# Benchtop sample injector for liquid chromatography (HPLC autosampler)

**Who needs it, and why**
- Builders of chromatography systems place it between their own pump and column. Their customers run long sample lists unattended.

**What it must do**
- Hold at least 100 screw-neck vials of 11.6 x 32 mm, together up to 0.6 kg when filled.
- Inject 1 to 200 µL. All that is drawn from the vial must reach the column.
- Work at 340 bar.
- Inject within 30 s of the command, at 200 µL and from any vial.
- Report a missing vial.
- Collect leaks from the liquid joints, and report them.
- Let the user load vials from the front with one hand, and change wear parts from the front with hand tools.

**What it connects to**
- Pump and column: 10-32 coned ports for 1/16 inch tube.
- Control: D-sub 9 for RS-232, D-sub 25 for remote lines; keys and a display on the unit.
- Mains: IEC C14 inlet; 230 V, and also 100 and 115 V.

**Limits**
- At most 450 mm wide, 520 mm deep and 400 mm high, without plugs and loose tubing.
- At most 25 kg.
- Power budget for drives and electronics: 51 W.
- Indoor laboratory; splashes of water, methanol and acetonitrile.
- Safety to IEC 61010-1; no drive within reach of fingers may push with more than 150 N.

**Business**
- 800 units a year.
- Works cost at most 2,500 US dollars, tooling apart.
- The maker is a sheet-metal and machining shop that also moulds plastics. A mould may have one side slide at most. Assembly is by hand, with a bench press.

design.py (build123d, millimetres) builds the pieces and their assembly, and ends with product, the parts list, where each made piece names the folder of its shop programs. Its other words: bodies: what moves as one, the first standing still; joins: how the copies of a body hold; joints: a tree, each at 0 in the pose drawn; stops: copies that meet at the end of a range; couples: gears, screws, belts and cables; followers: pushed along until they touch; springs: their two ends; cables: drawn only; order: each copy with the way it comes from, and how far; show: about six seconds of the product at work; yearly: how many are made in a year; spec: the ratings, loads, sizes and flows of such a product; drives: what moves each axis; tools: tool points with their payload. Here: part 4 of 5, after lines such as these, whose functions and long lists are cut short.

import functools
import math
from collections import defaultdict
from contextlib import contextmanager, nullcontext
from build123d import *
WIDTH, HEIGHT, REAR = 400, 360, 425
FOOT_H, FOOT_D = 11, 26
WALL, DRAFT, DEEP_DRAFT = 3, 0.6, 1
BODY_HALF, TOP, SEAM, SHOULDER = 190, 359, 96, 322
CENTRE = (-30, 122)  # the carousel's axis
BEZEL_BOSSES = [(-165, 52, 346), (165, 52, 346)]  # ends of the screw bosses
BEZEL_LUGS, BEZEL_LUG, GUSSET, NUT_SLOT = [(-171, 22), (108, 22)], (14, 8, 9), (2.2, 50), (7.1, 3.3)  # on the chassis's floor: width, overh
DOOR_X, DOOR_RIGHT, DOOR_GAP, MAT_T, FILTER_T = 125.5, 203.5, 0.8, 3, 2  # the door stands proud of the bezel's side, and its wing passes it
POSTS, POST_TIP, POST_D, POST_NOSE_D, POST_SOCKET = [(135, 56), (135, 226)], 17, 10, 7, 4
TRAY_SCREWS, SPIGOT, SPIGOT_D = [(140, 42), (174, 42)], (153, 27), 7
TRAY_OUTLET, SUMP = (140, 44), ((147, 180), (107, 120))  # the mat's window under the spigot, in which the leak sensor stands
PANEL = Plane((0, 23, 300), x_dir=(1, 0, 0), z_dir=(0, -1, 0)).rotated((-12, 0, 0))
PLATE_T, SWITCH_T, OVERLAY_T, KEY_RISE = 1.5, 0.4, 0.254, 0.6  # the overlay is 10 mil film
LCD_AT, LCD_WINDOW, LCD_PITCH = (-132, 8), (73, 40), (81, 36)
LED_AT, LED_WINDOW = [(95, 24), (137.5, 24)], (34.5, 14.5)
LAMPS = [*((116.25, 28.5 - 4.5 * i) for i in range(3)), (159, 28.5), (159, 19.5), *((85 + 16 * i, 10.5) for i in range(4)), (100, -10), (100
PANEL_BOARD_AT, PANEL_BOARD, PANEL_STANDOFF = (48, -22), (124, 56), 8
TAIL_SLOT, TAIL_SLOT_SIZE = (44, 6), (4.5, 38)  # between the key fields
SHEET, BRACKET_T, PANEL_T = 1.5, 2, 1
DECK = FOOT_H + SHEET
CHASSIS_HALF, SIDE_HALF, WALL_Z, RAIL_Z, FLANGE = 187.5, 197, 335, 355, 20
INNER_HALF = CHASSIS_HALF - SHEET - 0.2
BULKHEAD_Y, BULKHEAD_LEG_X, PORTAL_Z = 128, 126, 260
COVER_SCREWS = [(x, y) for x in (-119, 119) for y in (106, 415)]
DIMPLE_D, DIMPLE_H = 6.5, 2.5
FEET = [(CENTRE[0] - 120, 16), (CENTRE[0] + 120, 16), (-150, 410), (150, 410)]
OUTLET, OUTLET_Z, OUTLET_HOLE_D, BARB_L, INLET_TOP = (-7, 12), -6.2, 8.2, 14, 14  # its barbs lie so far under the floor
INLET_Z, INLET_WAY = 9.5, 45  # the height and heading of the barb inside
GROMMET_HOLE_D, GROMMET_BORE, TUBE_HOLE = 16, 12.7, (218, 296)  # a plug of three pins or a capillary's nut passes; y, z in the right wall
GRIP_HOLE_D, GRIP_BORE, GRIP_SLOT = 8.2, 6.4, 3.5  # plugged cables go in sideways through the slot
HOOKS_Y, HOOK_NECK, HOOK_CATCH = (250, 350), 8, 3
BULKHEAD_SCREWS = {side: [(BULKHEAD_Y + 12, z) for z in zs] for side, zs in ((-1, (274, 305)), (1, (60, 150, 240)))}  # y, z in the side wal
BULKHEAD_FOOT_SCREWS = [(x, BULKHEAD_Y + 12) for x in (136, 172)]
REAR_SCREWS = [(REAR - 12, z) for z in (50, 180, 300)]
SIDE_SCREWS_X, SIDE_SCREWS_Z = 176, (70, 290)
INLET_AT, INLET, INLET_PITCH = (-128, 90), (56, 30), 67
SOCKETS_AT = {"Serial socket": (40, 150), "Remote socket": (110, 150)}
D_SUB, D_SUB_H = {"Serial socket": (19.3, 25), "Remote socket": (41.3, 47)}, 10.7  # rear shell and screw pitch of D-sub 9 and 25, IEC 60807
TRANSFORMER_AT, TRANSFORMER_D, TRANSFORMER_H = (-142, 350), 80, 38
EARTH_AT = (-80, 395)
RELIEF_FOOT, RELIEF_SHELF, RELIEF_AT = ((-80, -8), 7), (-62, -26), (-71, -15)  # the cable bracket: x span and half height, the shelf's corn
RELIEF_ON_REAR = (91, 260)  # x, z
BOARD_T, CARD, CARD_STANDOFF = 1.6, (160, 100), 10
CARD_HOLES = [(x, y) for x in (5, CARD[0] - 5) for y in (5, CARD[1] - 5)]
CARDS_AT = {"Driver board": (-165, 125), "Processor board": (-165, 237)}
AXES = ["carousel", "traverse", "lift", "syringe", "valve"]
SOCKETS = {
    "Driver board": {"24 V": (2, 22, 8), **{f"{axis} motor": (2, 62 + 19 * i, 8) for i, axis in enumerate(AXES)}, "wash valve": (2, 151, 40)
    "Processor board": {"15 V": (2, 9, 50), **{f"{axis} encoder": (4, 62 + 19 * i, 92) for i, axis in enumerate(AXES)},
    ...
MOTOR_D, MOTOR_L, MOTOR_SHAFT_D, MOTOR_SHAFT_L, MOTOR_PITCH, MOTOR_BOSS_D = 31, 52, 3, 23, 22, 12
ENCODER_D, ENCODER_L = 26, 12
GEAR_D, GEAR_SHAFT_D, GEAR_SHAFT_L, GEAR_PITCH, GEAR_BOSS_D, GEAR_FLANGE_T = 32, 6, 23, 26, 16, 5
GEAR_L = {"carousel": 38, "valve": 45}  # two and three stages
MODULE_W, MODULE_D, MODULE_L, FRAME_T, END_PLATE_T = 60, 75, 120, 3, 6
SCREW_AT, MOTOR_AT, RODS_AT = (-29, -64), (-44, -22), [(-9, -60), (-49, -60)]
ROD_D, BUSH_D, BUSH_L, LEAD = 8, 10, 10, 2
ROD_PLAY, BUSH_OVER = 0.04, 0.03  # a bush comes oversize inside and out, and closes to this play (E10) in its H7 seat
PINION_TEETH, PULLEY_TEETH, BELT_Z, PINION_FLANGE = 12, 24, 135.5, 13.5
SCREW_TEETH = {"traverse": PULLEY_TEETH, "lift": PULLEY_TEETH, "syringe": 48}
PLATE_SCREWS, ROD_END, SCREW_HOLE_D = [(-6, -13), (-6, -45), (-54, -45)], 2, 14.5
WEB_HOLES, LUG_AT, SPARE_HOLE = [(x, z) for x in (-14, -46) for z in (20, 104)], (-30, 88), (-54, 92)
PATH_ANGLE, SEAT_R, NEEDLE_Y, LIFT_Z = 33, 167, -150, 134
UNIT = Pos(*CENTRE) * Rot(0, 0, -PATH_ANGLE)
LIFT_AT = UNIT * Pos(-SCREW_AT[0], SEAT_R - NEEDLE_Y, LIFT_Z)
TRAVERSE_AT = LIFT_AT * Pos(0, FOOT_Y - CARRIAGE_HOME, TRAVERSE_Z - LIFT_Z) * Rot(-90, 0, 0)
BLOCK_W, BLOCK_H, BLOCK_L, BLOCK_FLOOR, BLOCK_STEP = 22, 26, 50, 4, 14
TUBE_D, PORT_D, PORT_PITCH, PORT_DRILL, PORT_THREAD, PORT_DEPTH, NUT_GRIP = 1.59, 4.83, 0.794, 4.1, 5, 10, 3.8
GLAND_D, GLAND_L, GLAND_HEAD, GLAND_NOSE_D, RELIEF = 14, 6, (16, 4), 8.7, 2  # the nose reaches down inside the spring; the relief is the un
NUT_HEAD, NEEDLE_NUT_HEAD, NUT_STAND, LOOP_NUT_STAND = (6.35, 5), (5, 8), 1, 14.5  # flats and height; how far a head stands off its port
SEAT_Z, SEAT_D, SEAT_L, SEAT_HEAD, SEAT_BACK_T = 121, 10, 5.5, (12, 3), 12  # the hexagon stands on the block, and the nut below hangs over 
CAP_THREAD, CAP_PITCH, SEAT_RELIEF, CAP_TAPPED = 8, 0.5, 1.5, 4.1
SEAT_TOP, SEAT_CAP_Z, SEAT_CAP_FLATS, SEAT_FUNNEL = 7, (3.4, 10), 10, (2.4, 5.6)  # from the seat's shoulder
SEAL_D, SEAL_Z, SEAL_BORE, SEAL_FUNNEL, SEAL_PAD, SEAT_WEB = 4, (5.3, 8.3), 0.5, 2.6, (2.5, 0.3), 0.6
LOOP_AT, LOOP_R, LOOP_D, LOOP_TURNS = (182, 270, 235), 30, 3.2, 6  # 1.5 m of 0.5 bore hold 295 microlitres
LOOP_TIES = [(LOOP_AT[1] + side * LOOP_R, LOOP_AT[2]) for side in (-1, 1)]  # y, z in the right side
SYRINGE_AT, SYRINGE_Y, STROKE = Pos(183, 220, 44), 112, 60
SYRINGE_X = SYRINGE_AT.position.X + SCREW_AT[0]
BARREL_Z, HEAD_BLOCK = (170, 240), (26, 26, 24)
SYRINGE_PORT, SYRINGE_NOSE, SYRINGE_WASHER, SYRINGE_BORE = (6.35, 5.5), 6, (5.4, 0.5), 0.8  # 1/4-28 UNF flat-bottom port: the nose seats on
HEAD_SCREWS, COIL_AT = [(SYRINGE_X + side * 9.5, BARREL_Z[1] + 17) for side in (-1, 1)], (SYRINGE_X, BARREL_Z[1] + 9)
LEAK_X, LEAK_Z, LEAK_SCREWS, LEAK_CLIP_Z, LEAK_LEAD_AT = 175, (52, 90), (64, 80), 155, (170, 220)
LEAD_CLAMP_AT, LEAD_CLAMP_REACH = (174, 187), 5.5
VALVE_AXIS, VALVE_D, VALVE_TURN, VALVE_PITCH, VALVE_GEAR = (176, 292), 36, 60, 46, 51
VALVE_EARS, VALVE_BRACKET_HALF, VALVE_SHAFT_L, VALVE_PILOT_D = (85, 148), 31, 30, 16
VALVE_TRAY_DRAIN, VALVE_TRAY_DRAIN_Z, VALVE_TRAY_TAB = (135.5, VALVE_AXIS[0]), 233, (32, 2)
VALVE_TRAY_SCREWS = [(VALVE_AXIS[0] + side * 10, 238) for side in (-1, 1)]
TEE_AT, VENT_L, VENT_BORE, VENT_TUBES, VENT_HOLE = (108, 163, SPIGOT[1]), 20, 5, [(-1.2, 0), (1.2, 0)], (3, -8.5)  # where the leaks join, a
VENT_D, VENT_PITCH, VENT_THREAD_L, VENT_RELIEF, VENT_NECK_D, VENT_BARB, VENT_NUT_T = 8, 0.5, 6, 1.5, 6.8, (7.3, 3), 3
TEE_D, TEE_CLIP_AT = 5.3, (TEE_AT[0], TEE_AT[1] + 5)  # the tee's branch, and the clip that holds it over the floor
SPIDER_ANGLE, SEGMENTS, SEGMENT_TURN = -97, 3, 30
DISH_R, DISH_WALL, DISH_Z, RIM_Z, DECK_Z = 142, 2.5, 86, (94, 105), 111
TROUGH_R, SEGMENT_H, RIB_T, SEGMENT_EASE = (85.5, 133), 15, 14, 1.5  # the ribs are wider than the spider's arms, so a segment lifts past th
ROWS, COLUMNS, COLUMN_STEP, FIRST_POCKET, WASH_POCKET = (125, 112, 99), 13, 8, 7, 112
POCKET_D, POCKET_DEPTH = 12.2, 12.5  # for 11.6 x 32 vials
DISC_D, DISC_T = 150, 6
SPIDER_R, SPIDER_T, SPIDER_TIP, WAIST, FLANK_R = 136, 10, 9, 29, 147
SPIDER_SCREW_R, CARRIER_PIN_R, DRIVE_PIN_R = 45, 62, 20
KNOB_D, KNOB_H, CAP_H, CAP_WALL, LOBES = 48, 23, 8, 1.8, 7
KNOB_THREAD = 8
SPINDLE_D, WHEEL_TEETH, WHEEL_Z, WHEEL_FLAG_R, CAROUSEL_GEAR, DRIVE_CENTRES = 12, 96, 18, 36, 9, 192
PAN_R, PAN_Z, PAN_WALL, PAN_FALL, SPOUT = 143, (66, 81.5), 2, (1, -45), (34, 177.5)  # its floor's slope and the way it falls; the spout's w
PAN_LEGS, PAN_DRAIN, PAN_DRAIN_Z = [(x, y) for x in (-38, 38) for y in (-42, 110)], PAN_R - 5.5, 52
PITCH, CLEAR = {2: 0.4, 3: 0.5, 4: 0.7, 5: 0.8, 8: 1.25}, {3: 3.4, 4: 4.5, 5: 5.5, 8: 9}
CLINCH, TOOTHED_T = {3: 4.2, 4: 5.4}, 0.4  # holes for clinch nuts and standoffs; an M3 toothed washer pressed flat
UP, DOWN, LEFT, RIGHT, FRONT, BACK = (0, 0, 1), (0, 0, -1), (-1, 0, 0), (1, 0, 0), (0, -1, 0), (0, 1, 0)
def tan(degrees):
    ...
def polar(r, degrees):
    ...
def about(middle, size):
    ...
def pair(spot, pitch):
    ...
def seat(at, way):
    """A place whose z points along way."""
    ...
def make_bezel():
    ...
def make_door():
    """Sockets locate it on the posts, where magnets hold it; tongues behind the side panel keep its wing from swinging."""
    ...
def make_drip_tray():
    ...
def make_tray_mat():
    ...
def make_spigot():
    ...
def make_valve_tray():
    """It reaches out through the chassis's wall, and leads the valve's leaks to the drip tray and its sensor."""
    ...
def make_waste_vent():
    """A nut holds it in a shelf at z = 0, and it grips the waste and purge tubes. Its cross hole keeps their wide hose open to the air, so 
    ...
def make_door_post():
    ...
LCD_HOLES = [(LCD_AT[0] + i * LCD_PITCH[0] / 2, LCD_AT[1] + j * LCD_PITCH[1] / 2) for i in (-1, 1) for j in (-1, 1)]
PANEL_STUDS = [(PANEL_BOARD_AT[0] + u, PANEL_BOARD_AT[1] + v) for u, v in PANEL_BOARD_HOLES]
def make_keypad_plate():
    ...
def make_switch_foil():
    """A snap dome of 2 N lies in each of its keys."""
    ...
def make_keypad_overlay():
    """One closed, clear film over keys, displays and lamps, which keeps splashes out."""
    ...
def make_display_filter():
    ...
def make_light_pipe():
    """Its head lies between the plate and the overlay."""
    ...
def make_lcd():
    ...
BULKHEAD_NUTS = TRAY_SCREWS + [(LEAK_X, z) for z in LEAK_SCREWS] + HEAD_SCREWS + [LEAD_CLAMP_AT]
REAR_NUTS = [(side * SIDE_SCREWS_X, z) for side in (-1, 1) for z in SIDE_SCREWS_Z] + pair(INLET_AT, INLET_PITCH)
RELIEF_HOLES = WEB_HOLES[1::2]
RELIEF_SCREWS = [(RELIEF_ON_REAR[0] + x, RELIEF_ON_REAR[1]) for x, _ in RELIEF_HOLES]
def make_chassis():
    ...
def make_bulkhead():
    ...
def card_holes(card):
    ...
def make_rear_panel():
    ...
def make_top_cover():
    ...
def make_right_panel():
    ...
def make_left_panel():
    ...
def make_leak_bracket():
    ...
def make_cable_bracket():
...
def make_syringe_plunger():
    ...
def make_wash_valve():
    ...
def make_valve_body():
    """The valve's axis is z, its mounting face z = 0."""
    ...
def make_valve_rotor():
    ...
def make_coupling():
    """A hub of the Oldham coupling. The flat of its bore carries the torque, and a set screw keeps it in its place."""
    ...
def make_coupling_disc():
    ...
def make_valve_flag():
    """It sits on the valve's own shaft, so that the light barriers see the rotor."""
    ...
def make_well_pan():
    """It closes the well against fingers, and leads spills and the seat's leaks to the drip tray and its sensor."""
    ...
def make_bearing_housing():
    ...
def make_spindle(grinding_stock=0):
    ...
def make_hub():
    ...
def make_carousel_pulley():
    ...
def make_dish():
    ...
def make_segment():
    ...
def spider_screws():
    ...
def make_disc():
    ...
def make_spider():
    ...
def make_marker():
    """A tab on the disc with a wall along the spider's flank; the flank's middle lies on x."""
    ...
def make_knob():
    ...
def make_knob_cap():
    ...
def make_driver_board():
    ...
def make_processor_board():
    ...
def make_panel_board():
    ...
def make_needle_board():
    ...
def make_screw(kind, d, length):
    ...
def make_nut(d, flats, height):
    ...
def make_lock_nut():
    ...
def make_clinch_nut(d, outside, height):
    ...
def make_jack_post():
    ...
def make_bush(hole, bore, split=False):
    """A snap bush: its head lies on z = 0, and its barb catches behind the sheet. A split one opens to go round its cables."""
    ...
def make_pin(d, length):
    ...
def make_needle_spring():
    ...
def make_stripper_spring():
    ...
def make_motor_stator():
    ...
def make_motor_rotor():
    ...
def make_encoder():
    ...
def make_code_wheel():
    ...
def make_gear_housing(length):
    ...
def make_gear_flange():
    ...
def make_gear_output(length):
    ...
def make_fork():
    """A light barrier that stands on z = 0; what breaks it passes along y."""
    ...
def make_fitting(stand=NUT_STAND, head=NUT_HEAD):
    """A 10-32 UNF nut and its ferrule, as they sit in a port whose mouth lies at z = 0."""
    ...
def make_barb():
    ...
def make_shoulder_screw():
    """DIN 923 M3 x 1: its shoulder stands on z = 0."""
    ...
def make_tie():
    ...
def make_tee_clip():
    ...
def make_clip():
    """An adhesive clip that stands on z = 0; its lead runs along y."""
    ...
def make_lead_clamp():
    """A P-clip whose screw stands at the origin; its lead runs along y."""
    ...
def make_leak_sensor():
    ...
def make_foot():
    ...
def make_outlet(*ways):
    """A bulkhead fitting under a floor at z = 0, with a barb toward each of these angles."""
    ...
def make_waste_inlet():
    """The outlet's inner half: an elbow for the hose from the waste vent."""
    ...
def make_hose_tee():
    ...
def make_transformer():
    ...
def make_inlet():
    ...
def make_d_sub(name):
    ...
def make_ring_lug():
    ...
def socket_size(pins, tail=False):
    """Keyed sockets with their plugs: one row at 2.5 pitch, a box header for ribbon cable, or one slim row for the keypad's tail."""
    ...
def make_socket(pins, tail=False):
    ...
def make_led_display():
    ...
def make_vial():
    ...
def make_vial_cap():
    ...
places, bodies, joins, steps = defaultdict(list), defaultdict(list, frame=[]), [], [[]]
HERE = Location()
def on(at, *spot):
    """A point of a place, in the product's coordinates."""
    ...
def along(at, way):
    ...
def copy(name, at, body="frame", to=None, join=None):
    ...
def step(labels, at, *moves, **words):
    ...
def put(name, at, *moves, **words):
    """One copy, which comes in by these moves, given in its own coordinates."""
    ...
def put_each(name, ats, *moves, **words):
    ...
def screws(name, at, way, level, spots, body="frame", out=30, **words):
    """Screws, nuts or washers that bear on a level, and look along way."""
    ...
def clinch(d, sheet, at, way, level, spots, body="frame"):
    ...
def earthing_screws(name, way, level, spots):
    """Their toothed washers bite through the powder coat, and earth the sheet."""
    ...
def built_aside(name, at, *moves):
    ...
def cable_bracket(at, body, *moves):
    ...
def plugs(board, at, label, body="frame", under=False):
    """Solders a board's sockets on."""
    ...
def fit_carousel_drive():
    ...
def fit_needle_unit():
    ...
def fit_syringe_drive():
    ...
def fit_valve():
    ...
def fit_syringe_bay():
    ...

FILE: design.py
def fit_bezel():
    panel, board_at = PANEL.location, PANEL.location * Pos(*PANEL_BOARD_AT, -PANEL_STANDOFF - BOARD_T)
    with built_aside("front", HERE, (0, -330, 0)):
        bezel = put("Bezel", HERE)
        put_each("Nut M4", [Pos(*spot, DECK + WALL) * Rot(0, 0, 90) for spot in BEZEL_LUGS], (20, 0, 0))
        with built_aside("keypad", HERE, (0, -30, 0)):
            plate = put("Keypad plate", panel, to=bezel, join="glue")
            put_each("Standoff M3x8", [panel * seat((*spot, 0), DOWN) for spot in LCD_HOLES + PANEL_STUDS], (0, 0, -15), to=plate, join="press")
            foil = put("Switch foil", panel, (0, 0, 10), to=plate, join="glue")
            put_each("Display filter", [panel * Pos(*spot, SWITCH_T - FILTER_T) for spot in LED_AT], (0, 0, 10), to=plate, join="glue")
            put_each("Light pipe", [panel * Pos(*spot) for spot in LAMPS], (0, 0, 10))
            put("Keypad overlay", panel * Pos(0, 0, SWITCH_T), (0, 0, 10), to=foil, join="glue")
        put("LCD", panel, (0, 0, -30))
        screws("Screw M3x6", panel, DOWN, -PANEL_STANDOFF - BOARD_T, LCD_HOLES, out=20)
        with built_aside("panel board", panel, (0, 0, -30)):
            board = put("Panel board", board_at)
            plugs("Panel board", board_at, board, under=True)
            put_each("LED display", [panel * Pos(*spot, -PANEL_STANDOFF) for spot in LED_AT], (0, 0, 15), to=board, join="solder")
        screws("Screw M3x6", panel, DOWN, -PANEL_STANDOFF - BOARD_T, PANEL_STUDS, out=20)
    put_each("Tapping screw", [seat((x, y + SHEET, z), BACK) for x, y, z in BEZEL_BOSSES], (0, 0, 20))
    screws("Screw M4x10", HERE, DOWN, FOOT_H, BEZEL_LUGS)


def fit_rear_panel():
    with built_aside("rear", HERE, (0, 100, 0)):
        panel = put("Rear panel", HERE)
        for side in (-1, 1):
            clinch(3, panel, HERE, (-side, 0, 0), side * (INNER_HALF - SHEET), REAR_SCREWS)
        clinch(3, panel, HERE, DOWN, RAIL_Z - SHEET, COVER_SCREWS[1::2])
        clinch(3, panel, HERE, FRONT, REAR - SHEET, REAR_NUTS)
        put_each("Standoff M3x10", [seat((x, REAR, z), FRONT) for card in CARDS_AT for x, z in card_holes(card)], (0, 0, -15), to=panel, join="press")
        for card, (x, z) in CARDS_AT.items():
            at = seat((x, REAR - CARD_STANDOFF, z), FRONT)
            with built_aside(card.lower(), at, (0, 0, 30)):
                plugs(card, at, put(card, at))
            screws("Screw M3x6", at, UP, BOARD_T, CARD_HOLES)
        put("Mains inlet", seat((INLET_AT[0], REAR, INLET_AT[1]), BACK), (0, 0, 60))
        screws("Pan screw M3x6", HERE, BACK, REAR + 3, pair(INLET_AT, INLET_PITCH))
        for name, (x, z) in SOCKETS_AT.items():
            put(name, seat((x, REAR, z), BACK), (0, 0, 20))
            screws("Jack post", HERE, BACK, REAR + 1, pair((x, z), D_SUB[name][1]))
            screws("Nut M3", HERE, FRONT, REAR - SHEET, pair((x, z), D_SUB[name][1]))
        cable_bracket(REAR_RELIEF, "frame", (0, -30, 0))
        screws("Button screw M4x8", HERE, BACK, REAR, RELIEF_SCREWS)
        screws("Nut M4", HERE, FRONT, REAR - 2 * SHEET, RELIEF_SCREWS)
    for way in (LEFT, RIGHT):
        earthing_screws("Button screw M3x6", way, way[0] * CHASSIS_HALF, REAR_SCREWS)


def fit_carousel():
    floor, top = DISH_Z + DISH_WALL, DECK_Z + DISC_T
    out = [along(Rot(0, 0, -SPIDER_ANGLE), move) for move in ((0, 0, 22), (0, -330, 0))]
    dish = put("Dish", TURNTABLE, *out, body="carousel")
    for turn in ARMS:
        step([copy("Segment", TURNTABLE * Rot(0, 0, turn - SEGMENT_TURN) * Pos(0, 0, floor), "carousel", dish, "rests")], TURNTABLE, (0, 0, 26), out[1])
    with built_aside("carrier", TURNTABLE, *out):
        disc = put("Disc", TURNTABLE * Pos(0, 0, DECK_Z), body="carousel")
        put("Pin 4x8", TURNTABLE * Pos(CARRIER_PIN_R, 0, DECK_Z - 3), (0, 0, -15), body="carousel", to=disc, join="press")
        put("Spider", TURNTABLE * Pos(0, 0, top), (0, 0, 20), body="carousel")
        screws("Countersunk screw M3x10", TURNTABLE, DOWN, DECK_Z, spider_screws(), "carousel")
        for colour, turn in zip(("Green", "Blue", "Red"), ARMS):
            put(f"{colour} marker", TURNTABLE * Rot(0, 0, turn + 60) * Pos(0, 0, top), (0, 0, 20), body="carousel", to=disc, join="glue")
    knob_at = TURNTABLE * Pos(0, 0, top + SPIDER_T) * Rot(0, 0, 10)
    with built_aside("knob", HERE, (0, 0, 65), (0, -200, 0)):
        knob = put("Knob", knob_at, body="carousel")
        screws("Knob bolt", knob_at, UP, 3, [(0, 0)], "carousel", 80)
        put("Knob cap", knob_at * Pos(0, 0, KNOB_H), (0, 0, 30), body="carousel", to=knob, join="glue")
    for k, turn in enumerate(ARMS):
        at = TURNTABLE * Pos(*polar(ROWS[0], turn + WASH_POCKET), floor + SEGMENT_H - POCKET_DEPTH)
        with built_aside(f"vial {k + 1}", HERE, (0, 0, 80), (0, -300, 0)):
            put("Vial", at, body="carousel", to=f"Segment-{k + 1}", join="rests")
            put("Vial cap", at, (0, 0, 15), body="carousel")


def fit_all():
    chassis = put("Chassis", HERE)
    clinch(3, chassis, HERE, UP, DECK, FEET)
    clinch(3, chassis, HERE, RIGHT, CHASSIS_HALF, VALVE_TRAY_SCREWS)
    put_each("Foot", [Pos(*spot, FOOT_H) for spot in FEET], (0, 0, -20))
    screws("Screw M3x8", HERE, DOWN, FOOT_H - 5, FEET)
    put("Drain outlet", Pos(*OUTLET, FOOT_H), (0, 0, -30))
    put("Waste inlet", WASTE_INLET_AT, (0, 0, 30))
    put("Transformer", Pos(*TRANSFORMER_AT, DECK), (0, 0, 360))
    screws("Screw M5x50", HERE, DOWN, FOOT_H, [TRANSFORMER_AT], out=60)
    put("Lock nut M5", Pos(*TRANSFORMER_AT, DECK + TRANSFORMER_H), (0, 0, 20))
    put("Earth stud", Pos(*EARTH_AT, FOOT_H), (0, 0, -20), to=chassis, join="press")
    put("Lock washer", Pos(*EARTH_AT, DECK), (0, 0, 20))
    put("Earth lug", EARTH_LUG, (0, 0, 20))
    put("Nut M4", EARTH_LUG * Pos(0, 0, 0.8), (0, 0, 20))
    fit_carousel_drive()
    fit_needle_unit()
    fit_syringe_drive()
    clip = put("Tee clip", Pos(*TEE_CLIP_AT, DECK), (0, 0, 10), to=chassis, join="snap")
    put("Hose tee", Pos(*TEE_AT), (0, 0, 15), to=clip, join="snap")
    put("Valve tray", HERE, (-15, 0, 0), (0, 0, 130))
    screws("Button screw M3x6", HERE, LEFT, CHASSIS_HALF - SHEET - VALVE_TRAY_TAB[1] + 0.1, VALVE_TRAY_SCREWS, out=20)
    screws("Short grommet", HERE, RIGHT, CHASSIS_HALF, [TUBE_HOLE], out=15, to=chassis, join="snap")
    screws("Loop tie", HERE, LEFT, CHASSIS_HALF - SHEET, LOOP_TIES, out=10, to=chassis, join="snap")
    with built_aside("bulkhead", HERE, (0, -170, 0)):
        bulkhead = put("Bulkhead", HERE)
        for side, spots in BULKHEAD_SCREWS.items():
            clinch(3, bulkhead, HERE, (-side, 0, 0), side * (INNER_HALF - SHEET), spots)
        clinch(3, bulkhead, HERE, UP, DECK + SHEET, BULKHEAD_FOOT_SCREWS)
        clinch(3, bulkhead, HERE, DOWN, RAIL_Z - SHEET, COVER_SCREWS[::2])
        clinch(3, bulkhead, HERE, BACK, BULKHEAD_Y + SHEET, BULKHEAD_NUTS)
        screws("Short grommet", HERE, FRONT, BULKHEAD_Y, [LEAK_LEAD_AT], out=15, to=bulkhead, join="snap")
        put("Lead clip", seat((LEAK_X, BULKHEAD_Y, LEAK_CLIP_Z), FRONT), (0, 0, 15), to=bulkhead, join="glue")
        put_each("Door post", [seat((x, BULKHEAD_Y, z), FRONT) for x, z in POSTS], (0, 0, 20))
        screws("Button screw M4x6", HERE, BACK, BULKHEAD_Y + SHEET, POSTS)
    for side, spots in BULKHEAD_SCREWS.items():
        earthing_screws("Button screw M3x6", (side, 0, 0), side * CHASSIS_HALF, spots)
    screws("Button screw M3x6", HERE, DOWN, FOOT_H, BULKHEAD_FOOT_SCREWS)
    fit_valve()
    fit_syringe_bay()
    fit_bezel()
    fit_rear_panel()
    for name, side in (("Left panel", -1), ("Right panel", 1)):
        put(name, HERE, (0, HOOK_CATCH, 0), (side * 40, 0, 0))
        earthing_screws("Pan screw M3x6", BACK, REAR + PANEL_T, [(side * SIDE_SCREWS_X, z) for z in SIDE_SCREWS_Z])
    cover = put("Top cover", HERE, (0, 0, 60))
    screws("Pan screw M3x6", HERE, UP, TOP - DIMPLE_H, COVER_SCREWS[::2])
    earthing_screws("Pan screw M3x6", UP, TOP - DIMPLE_H, COVER_SCREWS[1::2])
    fit_carousel()
    with built_aside("door", HERE, (0, -140, 0)):
        door = put("Door", HERE)
        magnets = put_each("Magnet", [seat((x, POST_TIP - 3, z), BACK) for x, z in POSTS], (0, 0, 10), to=door, join="glue")
    joins.extend([magnet, f"Door post-{k + 1}", "magnet"] for k, magnet in enumerate(magnets))
    put("Pump nut", PUMP_NUT, (-20, 0, 0), to=cover, join="rests")


TURNTABLE, TO_VIAL = Pos(*CENTRE) * Rot(0, 0, SPIDER_ANGLE), 90 - PATH_ANGLE - (SPIDER_ANGLE + ARMS[0] + WASH_POCKET)
SEAT_AT = UNIT * Pos(0, SEAT_R)
VALVE_AT = seat((VALVE_EARS[1], *VALVE_AXIS), RIGHT) * Rot(0, 0, 90)
FRAME_LUG, EARTH_LUG = LIFT_AT * seat((LUG_AT[0], 0, LUG_AT[1]), BACK) * Rot(0, 0, -90), Pos(*EARTH_AT, DECK + 0.5) * Rot(0, 0, 180)
LIFT_RELIEF, REAR_RELIEF = LIFT_AT * Pos(0, 0, RELIEF_HOLES[0][1]), Pos(RELIEF_ON_REAR[0], REAR - 2 * SHEET, RELIEF_ON_REAR[1])
GRIP = Pos(*RELIEF_AT, SHEET - RELIEF_FOOT[1] - 5)
VENT_BRACKET = SYRINGE_AT * Pos(0, SHEET, RELIEF_HOLES[0][1]) * Rot(180, 0, 0)
VENT_AT, WASTE_INLET_AT = VENT_BRACKET * GRIP * Pos(0, 0, -SHEET) * Rot(180, 0, 0), Pos(*OUTLET, FOOT_H) * Rot(0, 0, INLET_WAY)
PUMP_NUT = seat((152, 116, TOP + 6.35 / 2), RIGHT)
joints, couples, springs, motors, barriers, sockets = [], [], [], {}, {}, {}
fit_all()


# Cables and tubes

def run(corners, radius, body="frame"):
    """A cable's way on one body: straights, and a bend at each corner."""
    points = [Vector(*corner) for corner in corners]
    legs = [b - a for a, b in zip(points, points[1:])]
    wants = [0, *(radius * tan(before.get_angle(after) / 2) for before, after in zip(legs, legs[1:])), 0]
    shares = [min(1, 0.94 * leg.length / (a + b + 0.01)) for leg, a, b in zip(legs, wants, wants[1:])]
    stops = [(points[0], legs[0])]
    for k, (at, before, after) in enumerate(zip(points[1:], legs, legs[1:])):
        if (reach := wants[k + 1] * min(shares[k:k + 2])) > 0.5:
            stops += [(at - before.normalized() * reach, before), (at + after.normalized() * reach, after)]
    return [[body, [round(v, 2) for v in at], [round(v, 3) for v in way.normalized()]] for at, way in stops + [(points[-1], legs[-1])]]


def cable(name, d, finish, *runs, radius=None):
    """Runs are a body, its corners and perhaps a radius of their own; between two runs the cable hangs free."""
    cables.append({"name": name, "d": d, "finish": finish, "through": [stop for body, corners, *own in runs for stop in run(corners, sum(own) or radius or 4.5 * d, body)]})


def twin(name, colours, *runs):
    for side, colour in zip((-1, 1), colours):
        cable(f"{name}, {colour}", 1.4, f"{colour} plastic", *((body, [(x + side * 0.8, y, z + side * 0.8) for x, y, z in corners]) for body, corners in runs))


def into(board, name, lead_in):
    """The last straight of a cable, into a socket's plug."""
    top = socket_size(SOCKETS[board][name][0])[2]
    return [on(sockets[board, name], 0, 0, top + lead_in), on(sockets[board, name], 0, 0, top)]


def out_of(board, name, lead_out):
    return into(board, name, lead_out)[::-1]


def gripped(bracket, name, *heights):
    """Where a cable passes a bracket's bush, side by side with the others."""
    x, y, z = on(bracket * GRIP, 0, 0, 0)
    u, v = {"motor": (0, -2.1), "encoder": (0, 1.8), "lift home": (-2, -0.1), "vial sensor": (2, -0.1)}[name]
    return [(x + u, y + v, z + height) for height in heights]


def looped(name, start, end):
    """From the lift module up through its bracket, in a free loop to the rear panel's."""
    return [("traverse", start + gripped(LIFT_RELIEF, name, -8, 25)), ("frame", gripped(REAR_RELIEF, name, 25, -20) + end)]


def wire_axis(axis, side, motor_way, encoder_way, travels=False):
    """A motor's pair and its encoder's cable, which leave the motor toward side."""
    at = motors[axis][2]
    for kind, r, z, way, board in (("motor", MOTOR_D / 2, -MOTOR_L + 5, motor_way, "Driver board"), ("encoder", ENCODER_D / 2, -MOTOR_L - ENCODER_L / 2, encoder_way, "Processor board")):
        start, end = [on(at, *polar(reach, side), z) for reach in (r, MOTOR_D + 3 * (kind == "encoder"))], into(board, f"{axis} {kind}", 24 if kind == "motor" else 30)
        runs = looped(kind, start, way + end) if travels else [("frame", start + way + end)]
        twin(f"{axis} motor", ("red", "black"), *runs) if kind == "motor" else cable(f"{axis} encoder", 2.5, "grey plastic", *runs)


def wire_barrier(name, way, from_ear=False):
    body, at = barriers[name]
    start = [on(at, -out, 0, 8) for out in (6, 28)] if from_ear else [on(at, -4.5, -out, 4) for out in (3.15, 36)]
    end = way + into("Processor board", name, 20)
    cable(name, 2, "grey plastic", *([(body, start + end)] if body == "frame" else looped(name, start + [on(LIFT_AT, -78, -41, 43)], end)))


def under_bay(x, z):
    """From the syringe drive under the pan to the rear."""
    return [(x + 92, 222, z), (x, 262, z), (x, 368, z)]


def valve_port(k, out):
    return [on(VALVE_AT, *polar(8, 60 * k), 48 + more) for more in (out, 0)]


def to_vent(k):
    """Down through the waste vent. The tube ends in the open hose at the height of the needle's seat, so the seat neither runs dry nor wells over."""
    x, y, z = on(VENT_AT, *VENT_TUBES[k], 0)
    return [(x, y, z + 30), (x, y, SEAT_Z + SEAL_Z[1] - 1)]

def lay_cables():
    wire_axis("carousel", 0, [(-103, 362, 127)], [(-60, 362, 150), (-103, 360, 329)])
    wire_axis("traverse", 150, [(40, 378, 64), (-84, 378, 64)], [(30, 362, 76), (-84, 362, 76), (-84, 360, 329)])
    wire_axis("lift", 165, [(14, 380, 205), (14, 380, 150), (-65, 380, 150)], [(-5, 372, 228), (-65, 358, 228), (-65, 358, 329)], travels=True)
    wire_axis("syringe", 150, [(110, 216, 58), *under_bay(6, 58)[1:], (-46, 366, 110)], [(107, 217, 54), *under_bay(10, 54)[1:], (-46, 356, 200), (-46, 356, 329)])
    wire_axis("valve", 0, [(-7, 200, 326), (-27, 240, 326), (-27, 350, 326), (-27, 350, 133)], [(-20, 190, 334), (-20, 350, 334)])
    wire_barrier("carousel home", [(-115, 58, 60), (-115, 250, 60), (-92, 300, 62), (-92, 350, 62), (-36, 352, 316)], from_ear=True)
    wire_barrier("traverse home", [on(TRAVERSE_AT, -80, -41, 43), (2, 376, 115), (2, 376, 307)])
    wire_barrier("lift home", [(6, 374, 230), (6, 374, 298)])
    wire_barrier("syringe home", [(134, 179, 58), (104, 190, 51), (80, 222, 51), *under_bay(14, 51)[1:], (14, 384, 289)])
    wire_barrier("valve load", [(120, 200, 342), (-8, 200, 342), (-8, 360, 342), (-8, 360, 280)], from_ear=True)
    wire_barrier("valve inject", [(120, 150, 346), (-12, 150, 346), (-14, 354, 346), (-14, 354, 271)], from_ear=True)
    cable("vial sensor", 2, "grey plastic", ("lift", out_of("Needle board", "vial sensor", 10) + [on(HEAD_AT, 8, 32.5, 50)]),
          ("frame", [(40, 335, 340), *gripped(REAR_RELIEF, "vial sensor", 90, -22), (22, 366, 226), (22, 366, 262), *into("Processor board", "vial sensor", 30)]))
    cable("motor screen", 1.4, "black plastic", ("traverse", [on(FRAME_LUG, -18, 0, 2.25), *(on(LIFT_AT, *corner) for corner in ((LUG_AT[0], 2.25, 56), (-64, 2.25, 56), (-64, 2.25, 80), (-70, -27, 84), (MOTOR_AT[0] - MOTOR_D / 2, -24, 84)))]))
    y = BULKHEAD_Y
    clamp_x, (lead_x, lead_z) = LEAD_CLAMP_AT[0] + LEAD_CLAMP_REACH, LEAK_LEAD_AT
    held = [*((LEAK_X, y - 2.3, z) for z in about(LEAK_CLIP_Z, 20)), *((clamp_x, y - 1.8, z) for z in about(LEAD_CLAMP_AT[1], 16))]
    cable("leak sensor", 2, "grey plastic", ("frame", [(LEAK_X, y - 13, LEAK_Z[0] + 8), (LEAK_X, y - 13, LEAK_Z[1] + 10), *held, (lead_x, y - 14, lead_z - 14), (lead_x, y - 14, lead_z), (lead_x, 160, lead_z), (157, 232, 200), (157, 232, 48),
                                                      (125, 252, 48), *under_bay(18, 48)[1:], (18, 388, 253), *into("Processor board", "leak", 16)]))
    x, z = COIL_AT
    twin("wash valve", ("orange", "brown"), ("frame", [(x, y + 22, z - 7.5), (x, y + 22, 215), (150, 232, 200), (150, 232, 61), (125, 250, 61), *under_bay(2, 61)[1:], (-14, 372, 140), *into("Driver board", "wash valve", 30)]))

    cable("control ribbon", 1, "grey plastic", ("frame", out_of("Driver board", "control", 12) + into("Processor board", "control", 12)))
    cable("panel ribbon", 1, "grey plastic", ("frame", out_of("Panel board", "panel", 40) + [(-110, 90, 300), (-110, 340, 300), *into("Processor board", "panel", 30)]))
    cable("LCD cable", 2.5, "grey plastic", ("frame", out_of("Panel board", "lcd", 26) + [on(PANEL.location, *LCD_AT, -depth) for depth in (45, PANEL_STANDOFF + BOARD_T)]))
    cable("keypad tail", 0.3, "grey plastic", ("frame", out_of("Panel board", "keys", 8) + [on(PANEL.location, *TAIL_SLOT, -depth) for depth in (30, 0)]))
    for name, z in (("serial", 232), ("remote", 226)):
        x, low = SOCKETS_AT[f"{name.capitalize()} socket"]
        x -= D_SUB[f"{name.capitalize()} socket"][0] / 3
        cable(name, 2, "grey plastic", ("frame", [(x, REAR - 8, low), (x, REAR - 26, low), (0, REAR - 34, z), *into("Processor board", name, 16)]))

    (x, z), back, (tx, ty), top = INLET_AT, REAR - 45, TRANSFORMER_AT, DECK + TRANSFORMER_H - 2
    for name, colour, shift in (("live to the 230 V tap", "brown", -22), ("live to the 115 V tap", "black", -16), ("live to the 100 V tap", "grey", -10), ("neutral", "blue", -4)):
        cable(f"mains {name}", 2.2, f"{colour} plastic", ("frame", [(x + shift, back, z), (x + shift, ty - 32, z), (x + shift, ty - 32, top)]))
    cable("protective earth", 2.4, "#7ab020 plastic", ("frame", [(x + 12, back, z), (x + 12, back - 24, z), (-70, back - 14, z), (-40, EARTH_AT[1], 70), on(EARTH_LUG, -40, 0, 2.25), on(EARTH_LUG, -18, 0, 2.25)]))
    twin("24 V winding", ("orange", "white"), ("frame", [(tx - 32, ty, top), (tx - 32, ty, 133), *into("Driver board", "24 V", 24)]))
    twin("15 V winding", ("grey", "violet"), ("frame", [(tx - 28, ty + 14, top), (tx - 28, ty + 14, 287), *into("Processor board", "15 V", 20)]))

    (hole_y, hole_z), port_z = TUBE_HOLE, BARREL_Z[1] + 11
    # Valve ports: 0 loop, 1 syringe, 2 waste, 3 seat, 4 left free for the column, 5 pump. Load joins 0-1, 2-3 and 4-5; inject joins 1-2, 3-4 and 5-0.
    # The syringe draws its wash liquid from a wash vial through the needle, and the wash valve lets it out by the purge tube.
    # The loop stands in a free arch of 250 between the needle and the front tie of its coil; the farthest vial needs 225 of it.
    (x, y, z), nut_top = LOOP_AT, BLOCK_FLOOR - BLOCK_H / 2 + LOOP_PORT + LOOP_NUT_STAND + NUT_HEAD[1]
    coil = [(x - k * LOOP_D / 4, y + u, z + v) for k in range(4 * LOOP_TURNS - 2) for u, v in [polar(LOOP_R * math.sqrt(2), 225 + 90 * k)]]
    x, high, low = coil[-1][0], hole_z + 3, hole_z - 3
    cable("sample loop, PEEK 1/16 inch x 0.5, 345 bar, in its sleeve", LOOP_D, "white plastic", ("needle", [on(HEAD_AT, 0, 0, nut_top + up) for up in (0, 15)]),
          ("frame", [(LOOP_AT[0], y - LOOP_R, z + 32), *coil, (x, y + LOOP_R, high), (x, y - 10, high)], LOOP_R), ("frame", [(x, y - 15, high), (x, hole_y, high), (213, hole_y, high), *valve_port(0, 17)]))
    cable("seat capillary", 1.6, "stainless steel", ("frame", [*(on(SEAT_AT, *corner) for corner in ((0, 0, SEAT_Z - SEAT_L - NUT_STAND - NUT_HEAD[1]), (0, 0, 92), (45, 0, 92), (45, 0, 215))),
                                                              (172, hole_y - 2, 235), (172, hole_y - 2, low), (205, hole_y - 2, low), (207, 196, 282), *valve_port(3, 11)]))
    cable("syringe tube", 1.6, "clear", ("frame", [(SYRINGE_X + 19, SYRINGE_Y, port_z), (192, SYRINGE_Y, port_z), (192, 142, 275), (207, 152, 285), *valve_port(1, 11)]))
    cable("waste tube", 1.6, "clear", ("frame", [*valve_port(2, 9)[::-1], (205, 172, 274), (203, 205, 274), (202, hole_y + 2, low), (175, hole_y + 2, low), (175, hole_y + 2, 226), (135, 236.5, 205), *to_vent(1)]))
    cable("purge tube", 1.6, "clear", ("frame", [(SYRINGE_X - 19, SYRINGE_Y, port_z), (116, SYRINGE_Y, port_z), (116, 206, port_z), (108, 222, 205), *to_vent(0)]))
    cable("pump capillary", 1.6, "stainless steel", ("frame", [*valve_port(5, 7)[::-1], (203, 183, 326), (198, 124, 336), (198, 116, TOP + 9), *(on(PUMP_NUT, 0, 0, out) for out in (15, NUT_STAND + NUT_HEAD[1]))]), radius=18)
    x, y = OUTLET
    low, drain = FOOT_H + OUTLET_Z, on(Pos(*CENTRE), *polar(PAN_DRAIN, PAN_FALL[1]), 0)[:2]
    (tee_x, tee_y, tee_z), vent = TEE_AT, on(VENT_AT, 0, 0, -VENT_L)
    cable("pan hose", 7, "clear", ("frame", [(*drain, PAN_DRAIN_Z), (*drain, 29), (66, tee_y, tee_z), (tee_x - BARB_L, tee_y, tee_z)]), radius=24)
    cable("valve tray hose", 7, "clear", ("frame", [(*VALVE_TRAY_DRAIN, VALVE_TRAY_DRAIN_Z), (*VALVE_TRAY_DRAIN, 214), (117, 204, 190), (117, 204, 80), (tee_x, 207, tee_z), (tee_x, tee_y + BARB_L, tee_z)]), radius=30)
    cable("leak hose", 7, "clear", ("frame", [(tee_x + BARB_L, tee_y, tee_z), (SPIGOT[0], tee_y, tee_z), (SPIGOT[0], BULKHEAD_Y + 9.2, tee_z)]), radius=24)
    cable("vent hose", 9, "clear", ("frame", [vent, (*vent[:2], 26), (49, 178, 23), on(WASTE_INLET_AT, 78, 0, INLET_Z), on(WASTE_INLET_AT, BARB_L, 0, INLET_Z)]), radius=40)
    cable("tray hose", 6, "clear", ("frame", [(TRAY_OUTLET[0] - BARB_L, TRAY_OUTLET[1], low), (65, TRAY_OUTLET[1], low), (35, y, low), (x + BARB_L, y, low)]))
    floor = [(x - 20, -42), (x - 65, -42), (-122, 10), (-130, 50), (-190, 85), (-250, 58), (-246, -18), (-190, -58), (-35, -60), (130, -74), (246, -52)]
    cable("waste hose", 6, "clear", ("frame", [(x, y - BARB_L, low), (x, -18, 3.5), *((*spot, 3) for spot in floor)]), radius=80)


cables = []
lay_cables()


def copies(name, piece):
    return [at * piece for at in places[name]]


if __name__ == "__main__":
    assembly = Compound(children=[
        *copies("Bezel", make_bezel()),  # Bezel
        *copies("Door", make_door()),  # Door
        *copies("Drip tray", make_drip_tray()),  # Drip tray
        *copies("Tray mat", make_tray_mat()),  # Tray mat
        *copies("Well pan", make_well_pan()),  # Well pan
        *copies("Valve tray", make_valve_tray()),  # Valve tray
        *copies("Spigot", make_spigot()),  # Spigot
        *copies("Waste vent", make_waste_vent()),  # Waste vent
        *copies("Door post", make_door_post()),  # Door post
        *copies("Keypad plate", make_keypad_plate()),  # Keypad plate
        *copies("Keypad overlay", make_keypad_overlay()),  # Keypad overlay
        *copies("Display filter", make_display_filter()),  # Display filter
        *copies("Chassis", make_chassis()),  # Chassis
        *copies("Bulkhead", make_bulkhead()),  # Bulkhead
        *copies("Rear panel", make_rear_panel()),  # Rear panel
        *copies("Top cover", make_top_cover()),  # Top cover
        *copies("Left panel", make_left_panel()),  # Left panel
        *copies("Right panel", make_right_panel()),  # Right panel
        *copies("Leak bracket", make_leak_bracket()),  # Leak bracket
        *copies("Cable bracket", make_cable_bracket()),  # Cable bracket
        *copies("Bridge", make_bridge()),  # Bridge
        *copies("Motor plate", make_motor_plate()),  # Motor plate
        *copies("Needle riser", make_needle_riser()),  # Needle riser
        *copies("Syringe riser", make_syringe_riser()),  # Syringe riser
        *copies("Valve bracket", make_valve_bracket()),  # Valve bracket
        *copies("Module frame", make_module_frame()),  # Module frame
        *copies("End plate", make_end_plate()),  # End plate
        *copies("Carriage", make_carriage()),  # Carriage
        *copies("Guide shoe", make_guide_shoe()),  # Guide shoe
        *copies("Sensor holder", make_sensor_holder()),  # Sensor holder
        *copies("Module cover", make_module_cover()),  # Module cover
        *copies("Needle arm", make_needle_arm()),  # Needle arm
        *copies("Needle block", make_needle_block()),  # Needle block
        *copies("Needle holder", make_needle_holder()),  # Needle holder
        *copies("Gland", make_gland()),  # Gland
        *copies("Needle", make_needle()),  # Needle
        *copies("Needle spring", make_needle_spring()),  # Needle spring
        *copies("Stripper spring", make_stripper_spring()),  # Stripper spring
        *copies("Stripper foot", make_stripper_foot()),  # Stripper foot
        *copies("Stripper arm", make_stripper_arm()),  # Stripper arm
        *copies("Stripper bracket", make_stripper_bracket()),  # Stripper bracket
        *copies("Board spacer", make_board_spacer()),  # Board spacer
        *copies("Sensor strip", make_sensor_strip()),  # Sensor strip
        *copies("Seat block", make_seat_block()),  # Seat block
        *copies("Seat", make_seat()),  # Seat
        *copies("Seat cap", make_seat_cap()),  # Seat cap
        *copies("Plunger holder", make_plunger_holder()),  # Plunger holder
        *copies("Plunger nose", make_plunger_nose()),  # Plunger nose
        *copies("Valve flag", make_valve_flag()),  # Valve flag
        *copies("Bearing housing", make_bearing_housing()),  # Bearing housing
        *copies("Spindle", make_spindle()),  # Spindle
        *copies("Hub", make_hub()),  # Hub
        *copies("Dish", make_dish()),  # Dish
        *copies("Segment", make_segment()),  # Segment
        *copies("Disc", make_disc()),  # Disc
        *copies("Spider", make_spider()),  # Spider
        *copies("Red marker", make_marker()),  # Red marker
        *copies("Green marker", make_marker()),  # Green marker
        *copies("Blue marker", make_marker()),  # Blue marker
        *copies("Knob", make_knob()),  # Knob
        *copies("Knob cap", make_knob_cap()),  # Knob cap
        *copies("Driver board", make_driver_board()),  # Driver board
        *copies("Processor board", make_processor_board()),  # Processor board
        *copies("Panel board", make_panel_board()),  # Panel board
        *copies("Needle board", make_needle_board()),  # Needle board
        *copies("Motor stator", make_motor_stator()),  # Motor stator
        *copies("Motor rotor", make_motor_rotor()),  # Motor rotor
        *copies("Encoder", make_encoder()),  # Encoder
        *copies("Code wheel", make_code_wheel()),  # Code wheel
        *copies("Carousel gear flange", make_gear_flange()),  # Carousel gear flange
        *copies("Carousel gear sun", make_sun()),  # Carousel gear sun
        *copies("Carousel gear housing", make_gear_housing(GEAR_L["carousel"])),  # Carousel gear housing
        *copies("Carousel gear output", make_gear_output(GEAR_L["carousel"])),  # Carousel gear output
        *copies("Valve gear flange", make_gear_flange()),  # Valve gear flange
        *copies("Valve gear sun", make_sun()),  # Valve gear sun
        *copies("Valve gear housing", make_gear_housing(GEAR_L["valve"])),  # Valve gear housing
        *copies("Valve gear output", make_gear_output(GEAR_L["valve"])),  # Valve gear output
        *copies("Lead screw", make_lead_screw()),  # Lead screw
        *copies("Lead nut", make_lead_nut()),  # Lead nut
        *copies("Guide rod", make_guide_rod()),  # Guide rod
        *copies("Bush", make_sleeve(ROD_D + ROD_PLAY + BUSH_OVER, BUSH_D + BUSH_OVER, BUSH_L)),  # Bush
        *copies("Pinion", make_pinion()),  # Pinion
        *copies("Screw pulley", make_screw_pulley(PULLEY_TEETH)),  # Screw pulley
        *copies("Syringe pulley", make_screw_pulley(SCREW_TEETH["syringe"])),  # Syringe pulley
        *copies("Drive pulley", make_drive_pulley()),  # Drive pulley
        *copies("Carousel pulley", make_carousel_pulley()),  # Carousel pulley
        *copies("Short belt", make_belt((PINION_TEETH, PULLEY_TEETH), (MOTOR_AT, SCREW_AT))),  # Short belt
        *copies("Syringe belt", make_belt((PINION_TEETH, SCREW_TEETH["syringe"]), (MOTOR_AT, SCREW_AT))),  # Syringe belt
        *copies("Long belt", make_belt((WHEEL_TEETH, PULLEY_TEETH), ((0, 0), (0, DRIVE_CENTRES)))),  # Long belt
        *copies("Bearing 685 inner", make_sleeve(5, 6.9, 5, 0.1)),  # Bearing 685 inner
        *copies("Bearing 685 outer", make_sleeve(7.5, 11, 5)),  # Bearing 685 outer
        *copies("Bearing 625 inner", make_sleeve(5, 8.5, 5, 0.1)),  # Bearing 625 inner
        *copies("Bearing 625 outer", make_sleeve(9.1, 16, 5)),  # Bearing 625 outer
        *copies("Bearing 6001 inner", make_sleeve(12, 17.1, 8, 0.1)),  # Bearing 6001 inner
        *copies("Bearing 6001 outer", make_sleeve(17.7, 28, 8)),  # Bearing 6001 outer
        *copies("Light barrier", make_fork()),  # Light barrier
        *copies("Valve body", make_valve_body()),  # Valve body
        *copies("Valve rotor", make_valve_rotor()),  # Valve rotor
        *copies("Coupling", make_coupling()),  # Coupling
        *copies("Coupling disc", make_coupling_disc()),  # Coupling disc
        *copies("Seat seal", make_seat_seal()),  # Seat seal
        *copies("Syringe washer", make_sleeve(SYRINGE_BORE, *SYRINGE_WASHER, 0.1)),  # Syringe washer
        *copies("Syringe barrel", make_syringe_barrel()),  # Syringe barrel
        *copies("Syringe plunger", make_syringe_plunger()),  # Syringe plunger
        *copies("Wash valve", make_wash_valve()),  # Wash valve
        *copies("Fitting", make_fitting()),  # Fitting
        *copies("Loop nut", make_fitting(LOOP_NUT_STAND)),  # Loop nut
        *copies("Needle nut", make_fitting(head=NEEDLE_NUT_HEAD)),  # Needle nut
        *copies("Seat barb", make_barb()),  # Seat barb
        *copies("Shoulder screw", make_shoulder_screw()),  # Shoulder screw
        *copies("Loop tie", make_tie()),  # Loop tie
        *copies("Lead clip", make_clip()),  # Lead clip
        *copies("Lead clamp", make_lead_clamp()),  # Lead clamp
        *copies("Pump nut", make_fitting()),  # Pump nut
        *copies("Thumb screw", make_thumb_screw()),  # Thumb screw
        *copies("Cable grip", make_bush(GRIP_HOLE_D, GRIP_BORE, split=True)),  # Cable grip
        *copies("Short grommet", make_bush(GROMMET_HOLE_D, GROMMET_BORE)),  # Short grommet
        *copies("Earth lug", make_ring_lug()),  # Earth lug
        *copies("Lock washer", make_sleeve(4.3, 8, 0.5, 0.1)),  # Lock washer
        *copies("Toothed washer M3", make_sleeve(3.2, 6, TOOTHED_T, 0.1)),  # Toothed washer M3
        *copies("Toothed washer M5", make_sleeve(5.3, 10, 0.6, 0.1)),  # Toothed washer M5
        *copies("Jack post", make_jack_post()),  # Jack post
        *copies("Clinch nut M3", make_clinch_nut(3, 6.3, 1.5)),  # Clinch nut M3
        *copies("Clinch nut M4", make_clinch_nut(4, 7.9, 2)),  # Clinch nut M4
        *copies("Nut M3", make_nut(3, 5.5, 2.4)),  # Nut M3
        *copies("Lock nut M5", make_lock_nut()),  # Lock nut M5
        *copies("Earth stud", make_pin(4, 12)),  # Earth stud
        *copies("Nut M4", make_nut(4, 7, 3.2)),  # Nut M4
        *copies("Leak sensor", make_leak_sensor()),  # Leak sensor
        *copies("Drain outlet", make_outlet(-90, 0)),  # Drain outlet
        *copies("Tray outlet", make_outlet(180)),  # Tray outlet
        *copies("Tray outlet nut", make_nut(8, 12, MAT_T)),  # Tray outlet nut
        *copies("Vent nut", make_nut(VENT_D, 12, VENT_NUT_T)),  # Vent nut
        *copies("Waste inlet", make_waste_inlet()),  # Waste inlet
        *copies("Hose tee", make_hose_tee()),  # Hose tee
        *copies("Tee clip", make_tee_clip()),  # Tee clip
        *copies("Foot", make_foot()),  # Foot
        *copies("Transformer", make_transformer()),  # Transformer
        *copies("Mains inlet", make_inlet()),  # Mains inlet
        *copies("Serial socket", make_d_sub("Serial socket")),  # Serial socket
        *copies("Remote socket", make_d_sub("Remote socket")),  # Remote socket
        *copies("Ring lug", make_ring_lug()),  # Ring lug
        *copies("Switch foil", make_switch_foil()),  # Switch foil
        *copies("LCD", make_lcd()),  # LCD
        *copies("LED display", make_led_display()),  # LED display
        *copies("Light pipe", make_light_pipe()),  # Light pipe
        *copies("Socket 2 pins", make_socket(2)),  # Socket 2 pins
        *copies("Socket 3 pins", make_socket(3)),  # Socket 3 pins
        *copies("Socket 4 pins", make_socket(4)),  # Socket 4 pins
        *copies("Socket 5 pins", make_socket(5)),  # Socket 5 pins
        *copies("Socket 10 pins", make_socket(10)),  # Socket 10 pins
        *copies("Socket 14 pins", make_socket(14)),  # Socket 14 pins
        *copies("Tail socket", make_socket(14, tail=True)),  # Tail socket
        *copies("Vial", make_vial()),  # Vial
        *copies("Vial cap", make_vial_cap()),  # Vial cap
        *copies("Magnet", make_pin(6, 3)),  # Magnet
        *copies("Pin 2x12", make_pin(2, 12)),  # Pin 2x12
        *copies("Pin 3x10", make_pin(3, 10)),  # Pin 3x10
        *copies("Pin 4x8", make_pin(4, 8)),  # Pin 4x8
        *copies("Standoff M3x8", make_sleeve(3, 4.2, 8, 0.1)),  # Standoff M3x8
        *copies("Standoff M3x10", make_sleeve(3, 4.2, 10, 0.1)),  # Standoff M3x10
        *copies("Nut M5", make_nut(5, 8, 4.7)),  # Nut M5
        *copies("Knob bolt", make_screw("ISO4017", KNOB_THREAD, 55)),  # Knob bolt
        *copies("Tapping screw", make_screw("ISO7045", 2.9, 9.5)),  # Tapping screw
        *copies("Pan leg screw", make_screw("ISO7045", 4.2, 13)),  # Pan leg screw
        *copies("Button screw M3x6", make_screw("ISO7380", 3, 6)),  # Button screw M3x6
        *copies("Button screw M4x6", make_screw("ISO7380", 4, 6)),  # Button screw M4x6
        *copies("Button screw M4x8", make_screw("ISO7380", 4, 8)),  # Button screw M4x8
        *copies("Countersunk screw M3x8", make_screw("ISO10642", 3, 8)),  # Countersunk screw M3x8
        *copies("Countersunk screw M3x10", make_screw("ISO10642", 3, 10)),  # Countersunk screw M3x10
        *copies("Countersunk screw M4x10", make_screw("ISO10642", 4, 10)),  # Countersunk screw M4x10
        *copies("Pan screw M3x6", make_screw("ISO7045", 3, 6)),  # Pan screw M3x6
        *copies("Screw M2x8", make_screw("ISO4762", 2, 8)),  # Screw M2x8
        *copies("Screw M3x6", make_screw("ISO4762", 3, 6)),  # Screw M3x6
        *copies("Screw M3x8", make_screw("ISO4762", 3, 8)),  # Screw M3x8
        *copies("Screw M3x10", make_screw("ISO4762", 3, 10)),  # Screw M3x10
        *copies("Screw M3x12", make_screw("ISO4762", 3, 12)),  # Screw M3x12
        *copies("Screw M3x30", make_screw("ISO4762", 3, 30)),  # Screw M3x30
        *copies("Screw M4x6", make_screw("ISO4762", 4, 6)),  # Screw M4x6
        *copies("Screw M4x8", make_screw("ISO4762", 4, 8)),  # Screw M4x8
        *copies("Screw M4x10", make_screw("ISO4762", 4, 10)),  # Screw M4x10
        *copies("Screw M4x12", make_screw("ISO4762", 4, 12)),  # Screw M4x12
        *copies("Screw M4x20", make_screw("ISO4762", 4, 20)),  # Screw M4x20
        *copies("Screw M5x50", make_screw("ISO4762", 5, 50)),  # Screw M5x50
        *copies("Set screw M3x5", make_screw("ISO4026", 3, 5)),  # Set screw M3x5
        *copies("Set screw M4x6", make_screw("ISO4026", 4, 6)),  # Set screw M4x6
        *copies("Set screw M4x10", make_screw("ISO4026", 4, 10)),  # Set screw M4x10
    ])


def made(folder, material, finish, **words):
    return {"folder": folder, "material": material, "finish": finish, **words}


def bought(name, finish, material, grams, **words):
    return {"bought": name, "finish": finish, "material": material, "grams": grams, **words}


def thread(d, start, end, male=False, pitch=None):
    return {"male": male, "d": d, "pitch": pitch or PITCH[d], "from": start, "to": end}


def capillary_nut(name, finish, grams):
    return bought(f"{name}, 345 bar", finish, "stainless steel", grams, threads=[thread(PORT_D, (0, 0, NUT_STAND), (0, 0, -NUT_GRIP), True, PORT_PITCH)])


CASE_PLASTIC, CASE_PAINT, ALU, STEEL, STAINLESS = "#d4d6d4 plastic", "#d4d6d4 paint", "aluminium 6061-T6", "steel DC01", "stainless steel 303"
MOTOR, ENCODER = "brushed DC motor 24 V 6 W, 31 x 52, 20 mNm at 3000 rpm", "optical kit encoder 5 V, 100 lines, two channels"
LEAD_SCREW, VALVE, SYRINGE = "lead screw Tr8x2 with machined ends and flanged acetal nut", "two-position six-port injection valve 345 bar", "glass syringe 250 microlitres, 60 stroke"
COUPLING = "Oldham coupling 25 x 32, 4 N m, with D-bores for 6 mm shafts"
MOTOR_TORQUE, MOTOR_RPM, TORQUE_PER_AMP = 0.02, 3000, 0.05
AMPS = {**dict.fromkeys(AXES, 1.3), "syringe": 0.7}  # the bridges' limits; the syringe's keeps its open slot under the 150 N of IEC 61010-1
SCREW_GAINS = {axis: teeth / PINION_TEETH * math.tau / LEAD * 1000 * 0.28 for axis, teeth in SCREW_TEETH.items()}  # newtons per N m, at the efficiency of belt and screw
GAINS = {"carousel": CAROUSEL_GEAR * WHEEL_TEETH / PULLEY_TEETH * 0.75, **SCREW_GAINS, "valve": VALVE_GEAR * 0.7}
SPEEDS = {"carousel": 120, "traverse": 50, "lift": 50, "syringe": 12, "valve": MOTOR_RPM * 6 // VALVE_GEAR}

product = {
    "name": "HPLC autosampler",
    "yearly": 800,
    "pieces": {
        "Bezel": made("bezel", "PC-ABS V0", CASE_PLASTIC),
        "Door": made("door", "PC-ABS V0", CASE_PLASTIC),
        "Drip tray": made("drip_tray", "PP", CASE_PLASTIC),
        "Tray mat": made("tray_mat", "rubber EPDM", "black rubber"),
        "Well pan": made("well_pan", "PP V0", "#161616 plastic"),
        "Valve tray": made("valve_tray", "PP", CASE_PLASTIC),
        "Spigot": made("spigot", "acetal (POM)", "grey plastic"),
        "Waste vent": made("waste_vent", "acetal (POM)", "white plastic", threads=[thread(VENT_D, (0, 0, -VENT_RELIEF), (0, 0, -VENT_THREAD_L), True, VENT_PITCH)]),
        "Door post": made("door_post", "free-cutting steel 11SMnPb30", "nickel"),
        "Keypad plate": made("keypad_plate", "aluminium 5052-H32", "aluminium"),
        "Keypad overlay": made("keypad_overlay", "PET", "clear"),
        "Display filter": made("display_filter", "acrylic", "#4d1421 plastic"),
        "Chassis": made("chassis", STEEL, CASE_PAINT),
        "Bulkhead": made("bulkhead", STEEL, CASE_PAINT),
        "Rear panel": made("rear_panel", STEEL, CASE_PAINT),
        "Top cover": made("top_cover", STEEL, CASE_PAINT),
        "Left panel": made("left_panel", STEEL, CASE_PAINT),
        "Right panel": made("right_panel", STEEL, CASE_PAINT),
        "Leak bracket": made("leak_bracket", "stainless steel 304", "stainless steel"),
        "Cable bracket": made("cable_bracket", "galvanised steel DX51D", "zinc steel"),
        "Bridge": made("bridge", "galvanised steel DX51D", "zinc steel"),
        "Motor plate": made("motor_plate", "galvanised steel DX51D", "zinc steel"),
        "Needle riser": made("needle_riser", "galvanised steel DX51D", "zinc steel"),
        "Syringe riser": made("syringe_riser", "galvanised steel DX51D", "zinc steel"),
        "Valve bracket": made("valve_bracket", "galvanised steel DX51D", "zinc steel"),
        "Module frame": made("module_frame", "aluminium 5052-H32", "aluminium"),
        "End plate": made("end_plate", ALU, "black anodised aluminium"),
        "Carriage": made("carriage", ALU, "aluminium"),
        "Guide shoe": made("guide_shoe", "acetal (POM)", "white plastic"),
        "Sensor holder": made("sensor_holder", ALU, "aluminium"),
        "Module cover": made("module_cover", STEEL, "zinc steel"),
        "Needle arm": made("needle_arm", ALU, "aluminium"),
        "Needle block": made("needle_block", ALU, "aluminium", threads=[thread(GLAND_D, (0, 0, BLOCK_H / 2), (0, 0, BLOCK_H / 2 - GLAND_L - 2), pitch=1)]),
        "Needle holder": made("needle_holder", "stainless steel 316", "stainless steel"),
        "Gland": made("gland", STAINLESS, "stainless steel", threads=[thread(GLAND_D, (0, 0, -RELIEF), (0, 0, -GLAND_L), True, 1)]),
        "Needle": made("needle", "stainless steel 316", "stainless steel"),
        "Needle spring": made("needle_spring", "stainless steel 304", "stainless steel"),
        "Stripper spring": made("stripper_spring", "stainless steel 304", "stainless steel"),
        "Stripper foot": made("stripper_foot", ALU, "aluminium"),
        "Stripper arm": made("stripper_arm", ALU, "aluminium"),
        "Stripper bracket": made("stripper_bracket", "aluminium 5052-H32", "aluminium"),
        "Board spacer": made("board_spacer", "acetal (POM)", "black plastic"),
        "Sensor strip": made("sensor_strip", "stainless steel 304", "stainless steel"),
        "Seat block": made("seat_block", ALU, "black anodised aluminium", threads=[thread(SEAT_D, (0, 0, SEAT_Z), (0, 0, SEAT_Z - SEAT_L), pitch=1)]),
        "Seat": made("seat", "stainless steel 316", "stainless steel", threads=[thread(SEAT_D, (0, 0, -SEAT_RELIEF), (0, 0, -SEAT_L), True, 1), thread(CAP_THREAD, (0, 0, SEAT_HEAD[1] + SEAT_RELIEF), (0, 0, SEAT_TOP), True, CAP_PITCH)]),
        "Seat cap": made("seat_cap", "stainless steel 316", "stainless steel", threads=[thread(CAP_THREAD, (0, 0, SEAT_CAP_Z[0]), (0, 0, SEAT_CAP_Z[0] + CAP_TAPPED), pitch=CAP_PITCH)]),
        "Plunger holder": made("plunger_holder", ALU, "black anodised aluminium"),
        "Plunger nose": made("plunger_nose", ALU, "black anodised aluminium"),
        "Valve flag": made("valve_flag", ALU, "aluminium"),
        "Bearing housing": made("bearing_housing", ALU, "aluminium"),
        "Spindle": made("spindle", STAINLESS, "stainless steel"),
        "Hub": made("hub", ALU, "aluminium"),
        "Dish": made("dish", "PC-ABS V0", "#161616 plastic"),
        "Segment": made("segment", ALU, "black anodised aluminium"),
        "Disc": made("disc", ALU, "aluminium"),
        "Spider": made("spider", "aluminium 5052-H32", "#8d8f90 paint"),
        "Red marker": made("marker", "ABS", "#c8102e plastic"),
        "Green marker": made("marker", "ABS", "#0c7a4a plastic"),
        "Blue marker": made("marker", "ABS", "#1f4fa8 plastic"),
        "Knob": made("knob", "ABS", "#202020 plastic"),
        "Knob cap": made("knob_cap", "ABS", "#e2b410 plastic"),
        "Driver board": made("driver_board", "FR4", "green"),
        "Processor board": made("processor_board", "FR4", "green"),
        "Panel board": made("panel_board", "FR4", "green"),
        "Needle board": made("needle_board", "FR4", "green"),
        "Motor stator": bought(MOTOR, "#c2ab55 paint", "steel", 105, threads=[thread(3, (x, y, 0), (x, y, -4.5)) for x, y in pair((0, 0), MOTOR_PITCH)]),
        "Motor rotor": bought(MOTOR, "steel", "steel", 45),
        "Encoder": bought(ENCODER, "black plastic", "PC", 7),
        "Code wheel": bought(ENCODER, "stainless steel", "stainless steel", 2),

        "Carousel gear flange": bought("planetary gearbox 32 mm, 9:1", "aluminium", "aluminium", 9),
        "Carousel gear sun": bought("planetary gearbox 32 mm, 9:1", "steel", "steel", 5),
        "Carousel gear housing": bought("planetary gearbox 32 mm, 9:1", "steel", "steel", 80, threads=[thread(3, (x, y, 0), (x, y, -5)) for x, y in pair((0, 0), GEAR_PITCH)]),
        "Carousel gear output": bought("planetary gearbox 32 mm, 9:1", "steel", "steel", 65),
        "Valve gear flange": bought("planetary gearbox 32 mm, 51:1", "aluminium", "aluminium", 9),
        "Valve gear sun": bought("planetary gearbox 32 mm, 51:1", "steel", "steel", 5),
        "Valve gear housing": bought("planetary gearbox 32 mm, 51:1", "steel", "steel", 95, threads=[thread(3, (x, y, 0), (x, y, -5)) for x, y in pair((0, 0), GEAR_PITCH)]),
        "Valve gear output": bought("planetary gearbox 32 mm, 51:1", "steel", "steel", 85),
        "Lead screw": bought(LEAD_SCREW, "stainless steel", "stainless steel", 42, threads=[thread(5, (0, 0, MODULE_L + 20), (0, 0, MODULE_L + 29), True)]),
        "Lead nut": bought(LEAD_SCREW, "white plastic", "acetal", 3),
        "Guide rod": bought("hardened and ground shaft 8 h6 x 122, one end tapped M4", "steel", "steel", 47, threads=[thread(4, (0, 0, MODULE_L + ROD_END), (0, 0, MODULE_L + ROD_END - 8))]),
        "Bush": bought("polymer plain bearing 8 x 10 x 10, ISO 3547, bore E10 when pressed in", "#e3d27a plastic", "acetal", 0.4),
        "Pinion": bought("timing pulley HTD 3M, 12 teeth, bore 3 S7", "aluminium", "aluminium", 4),
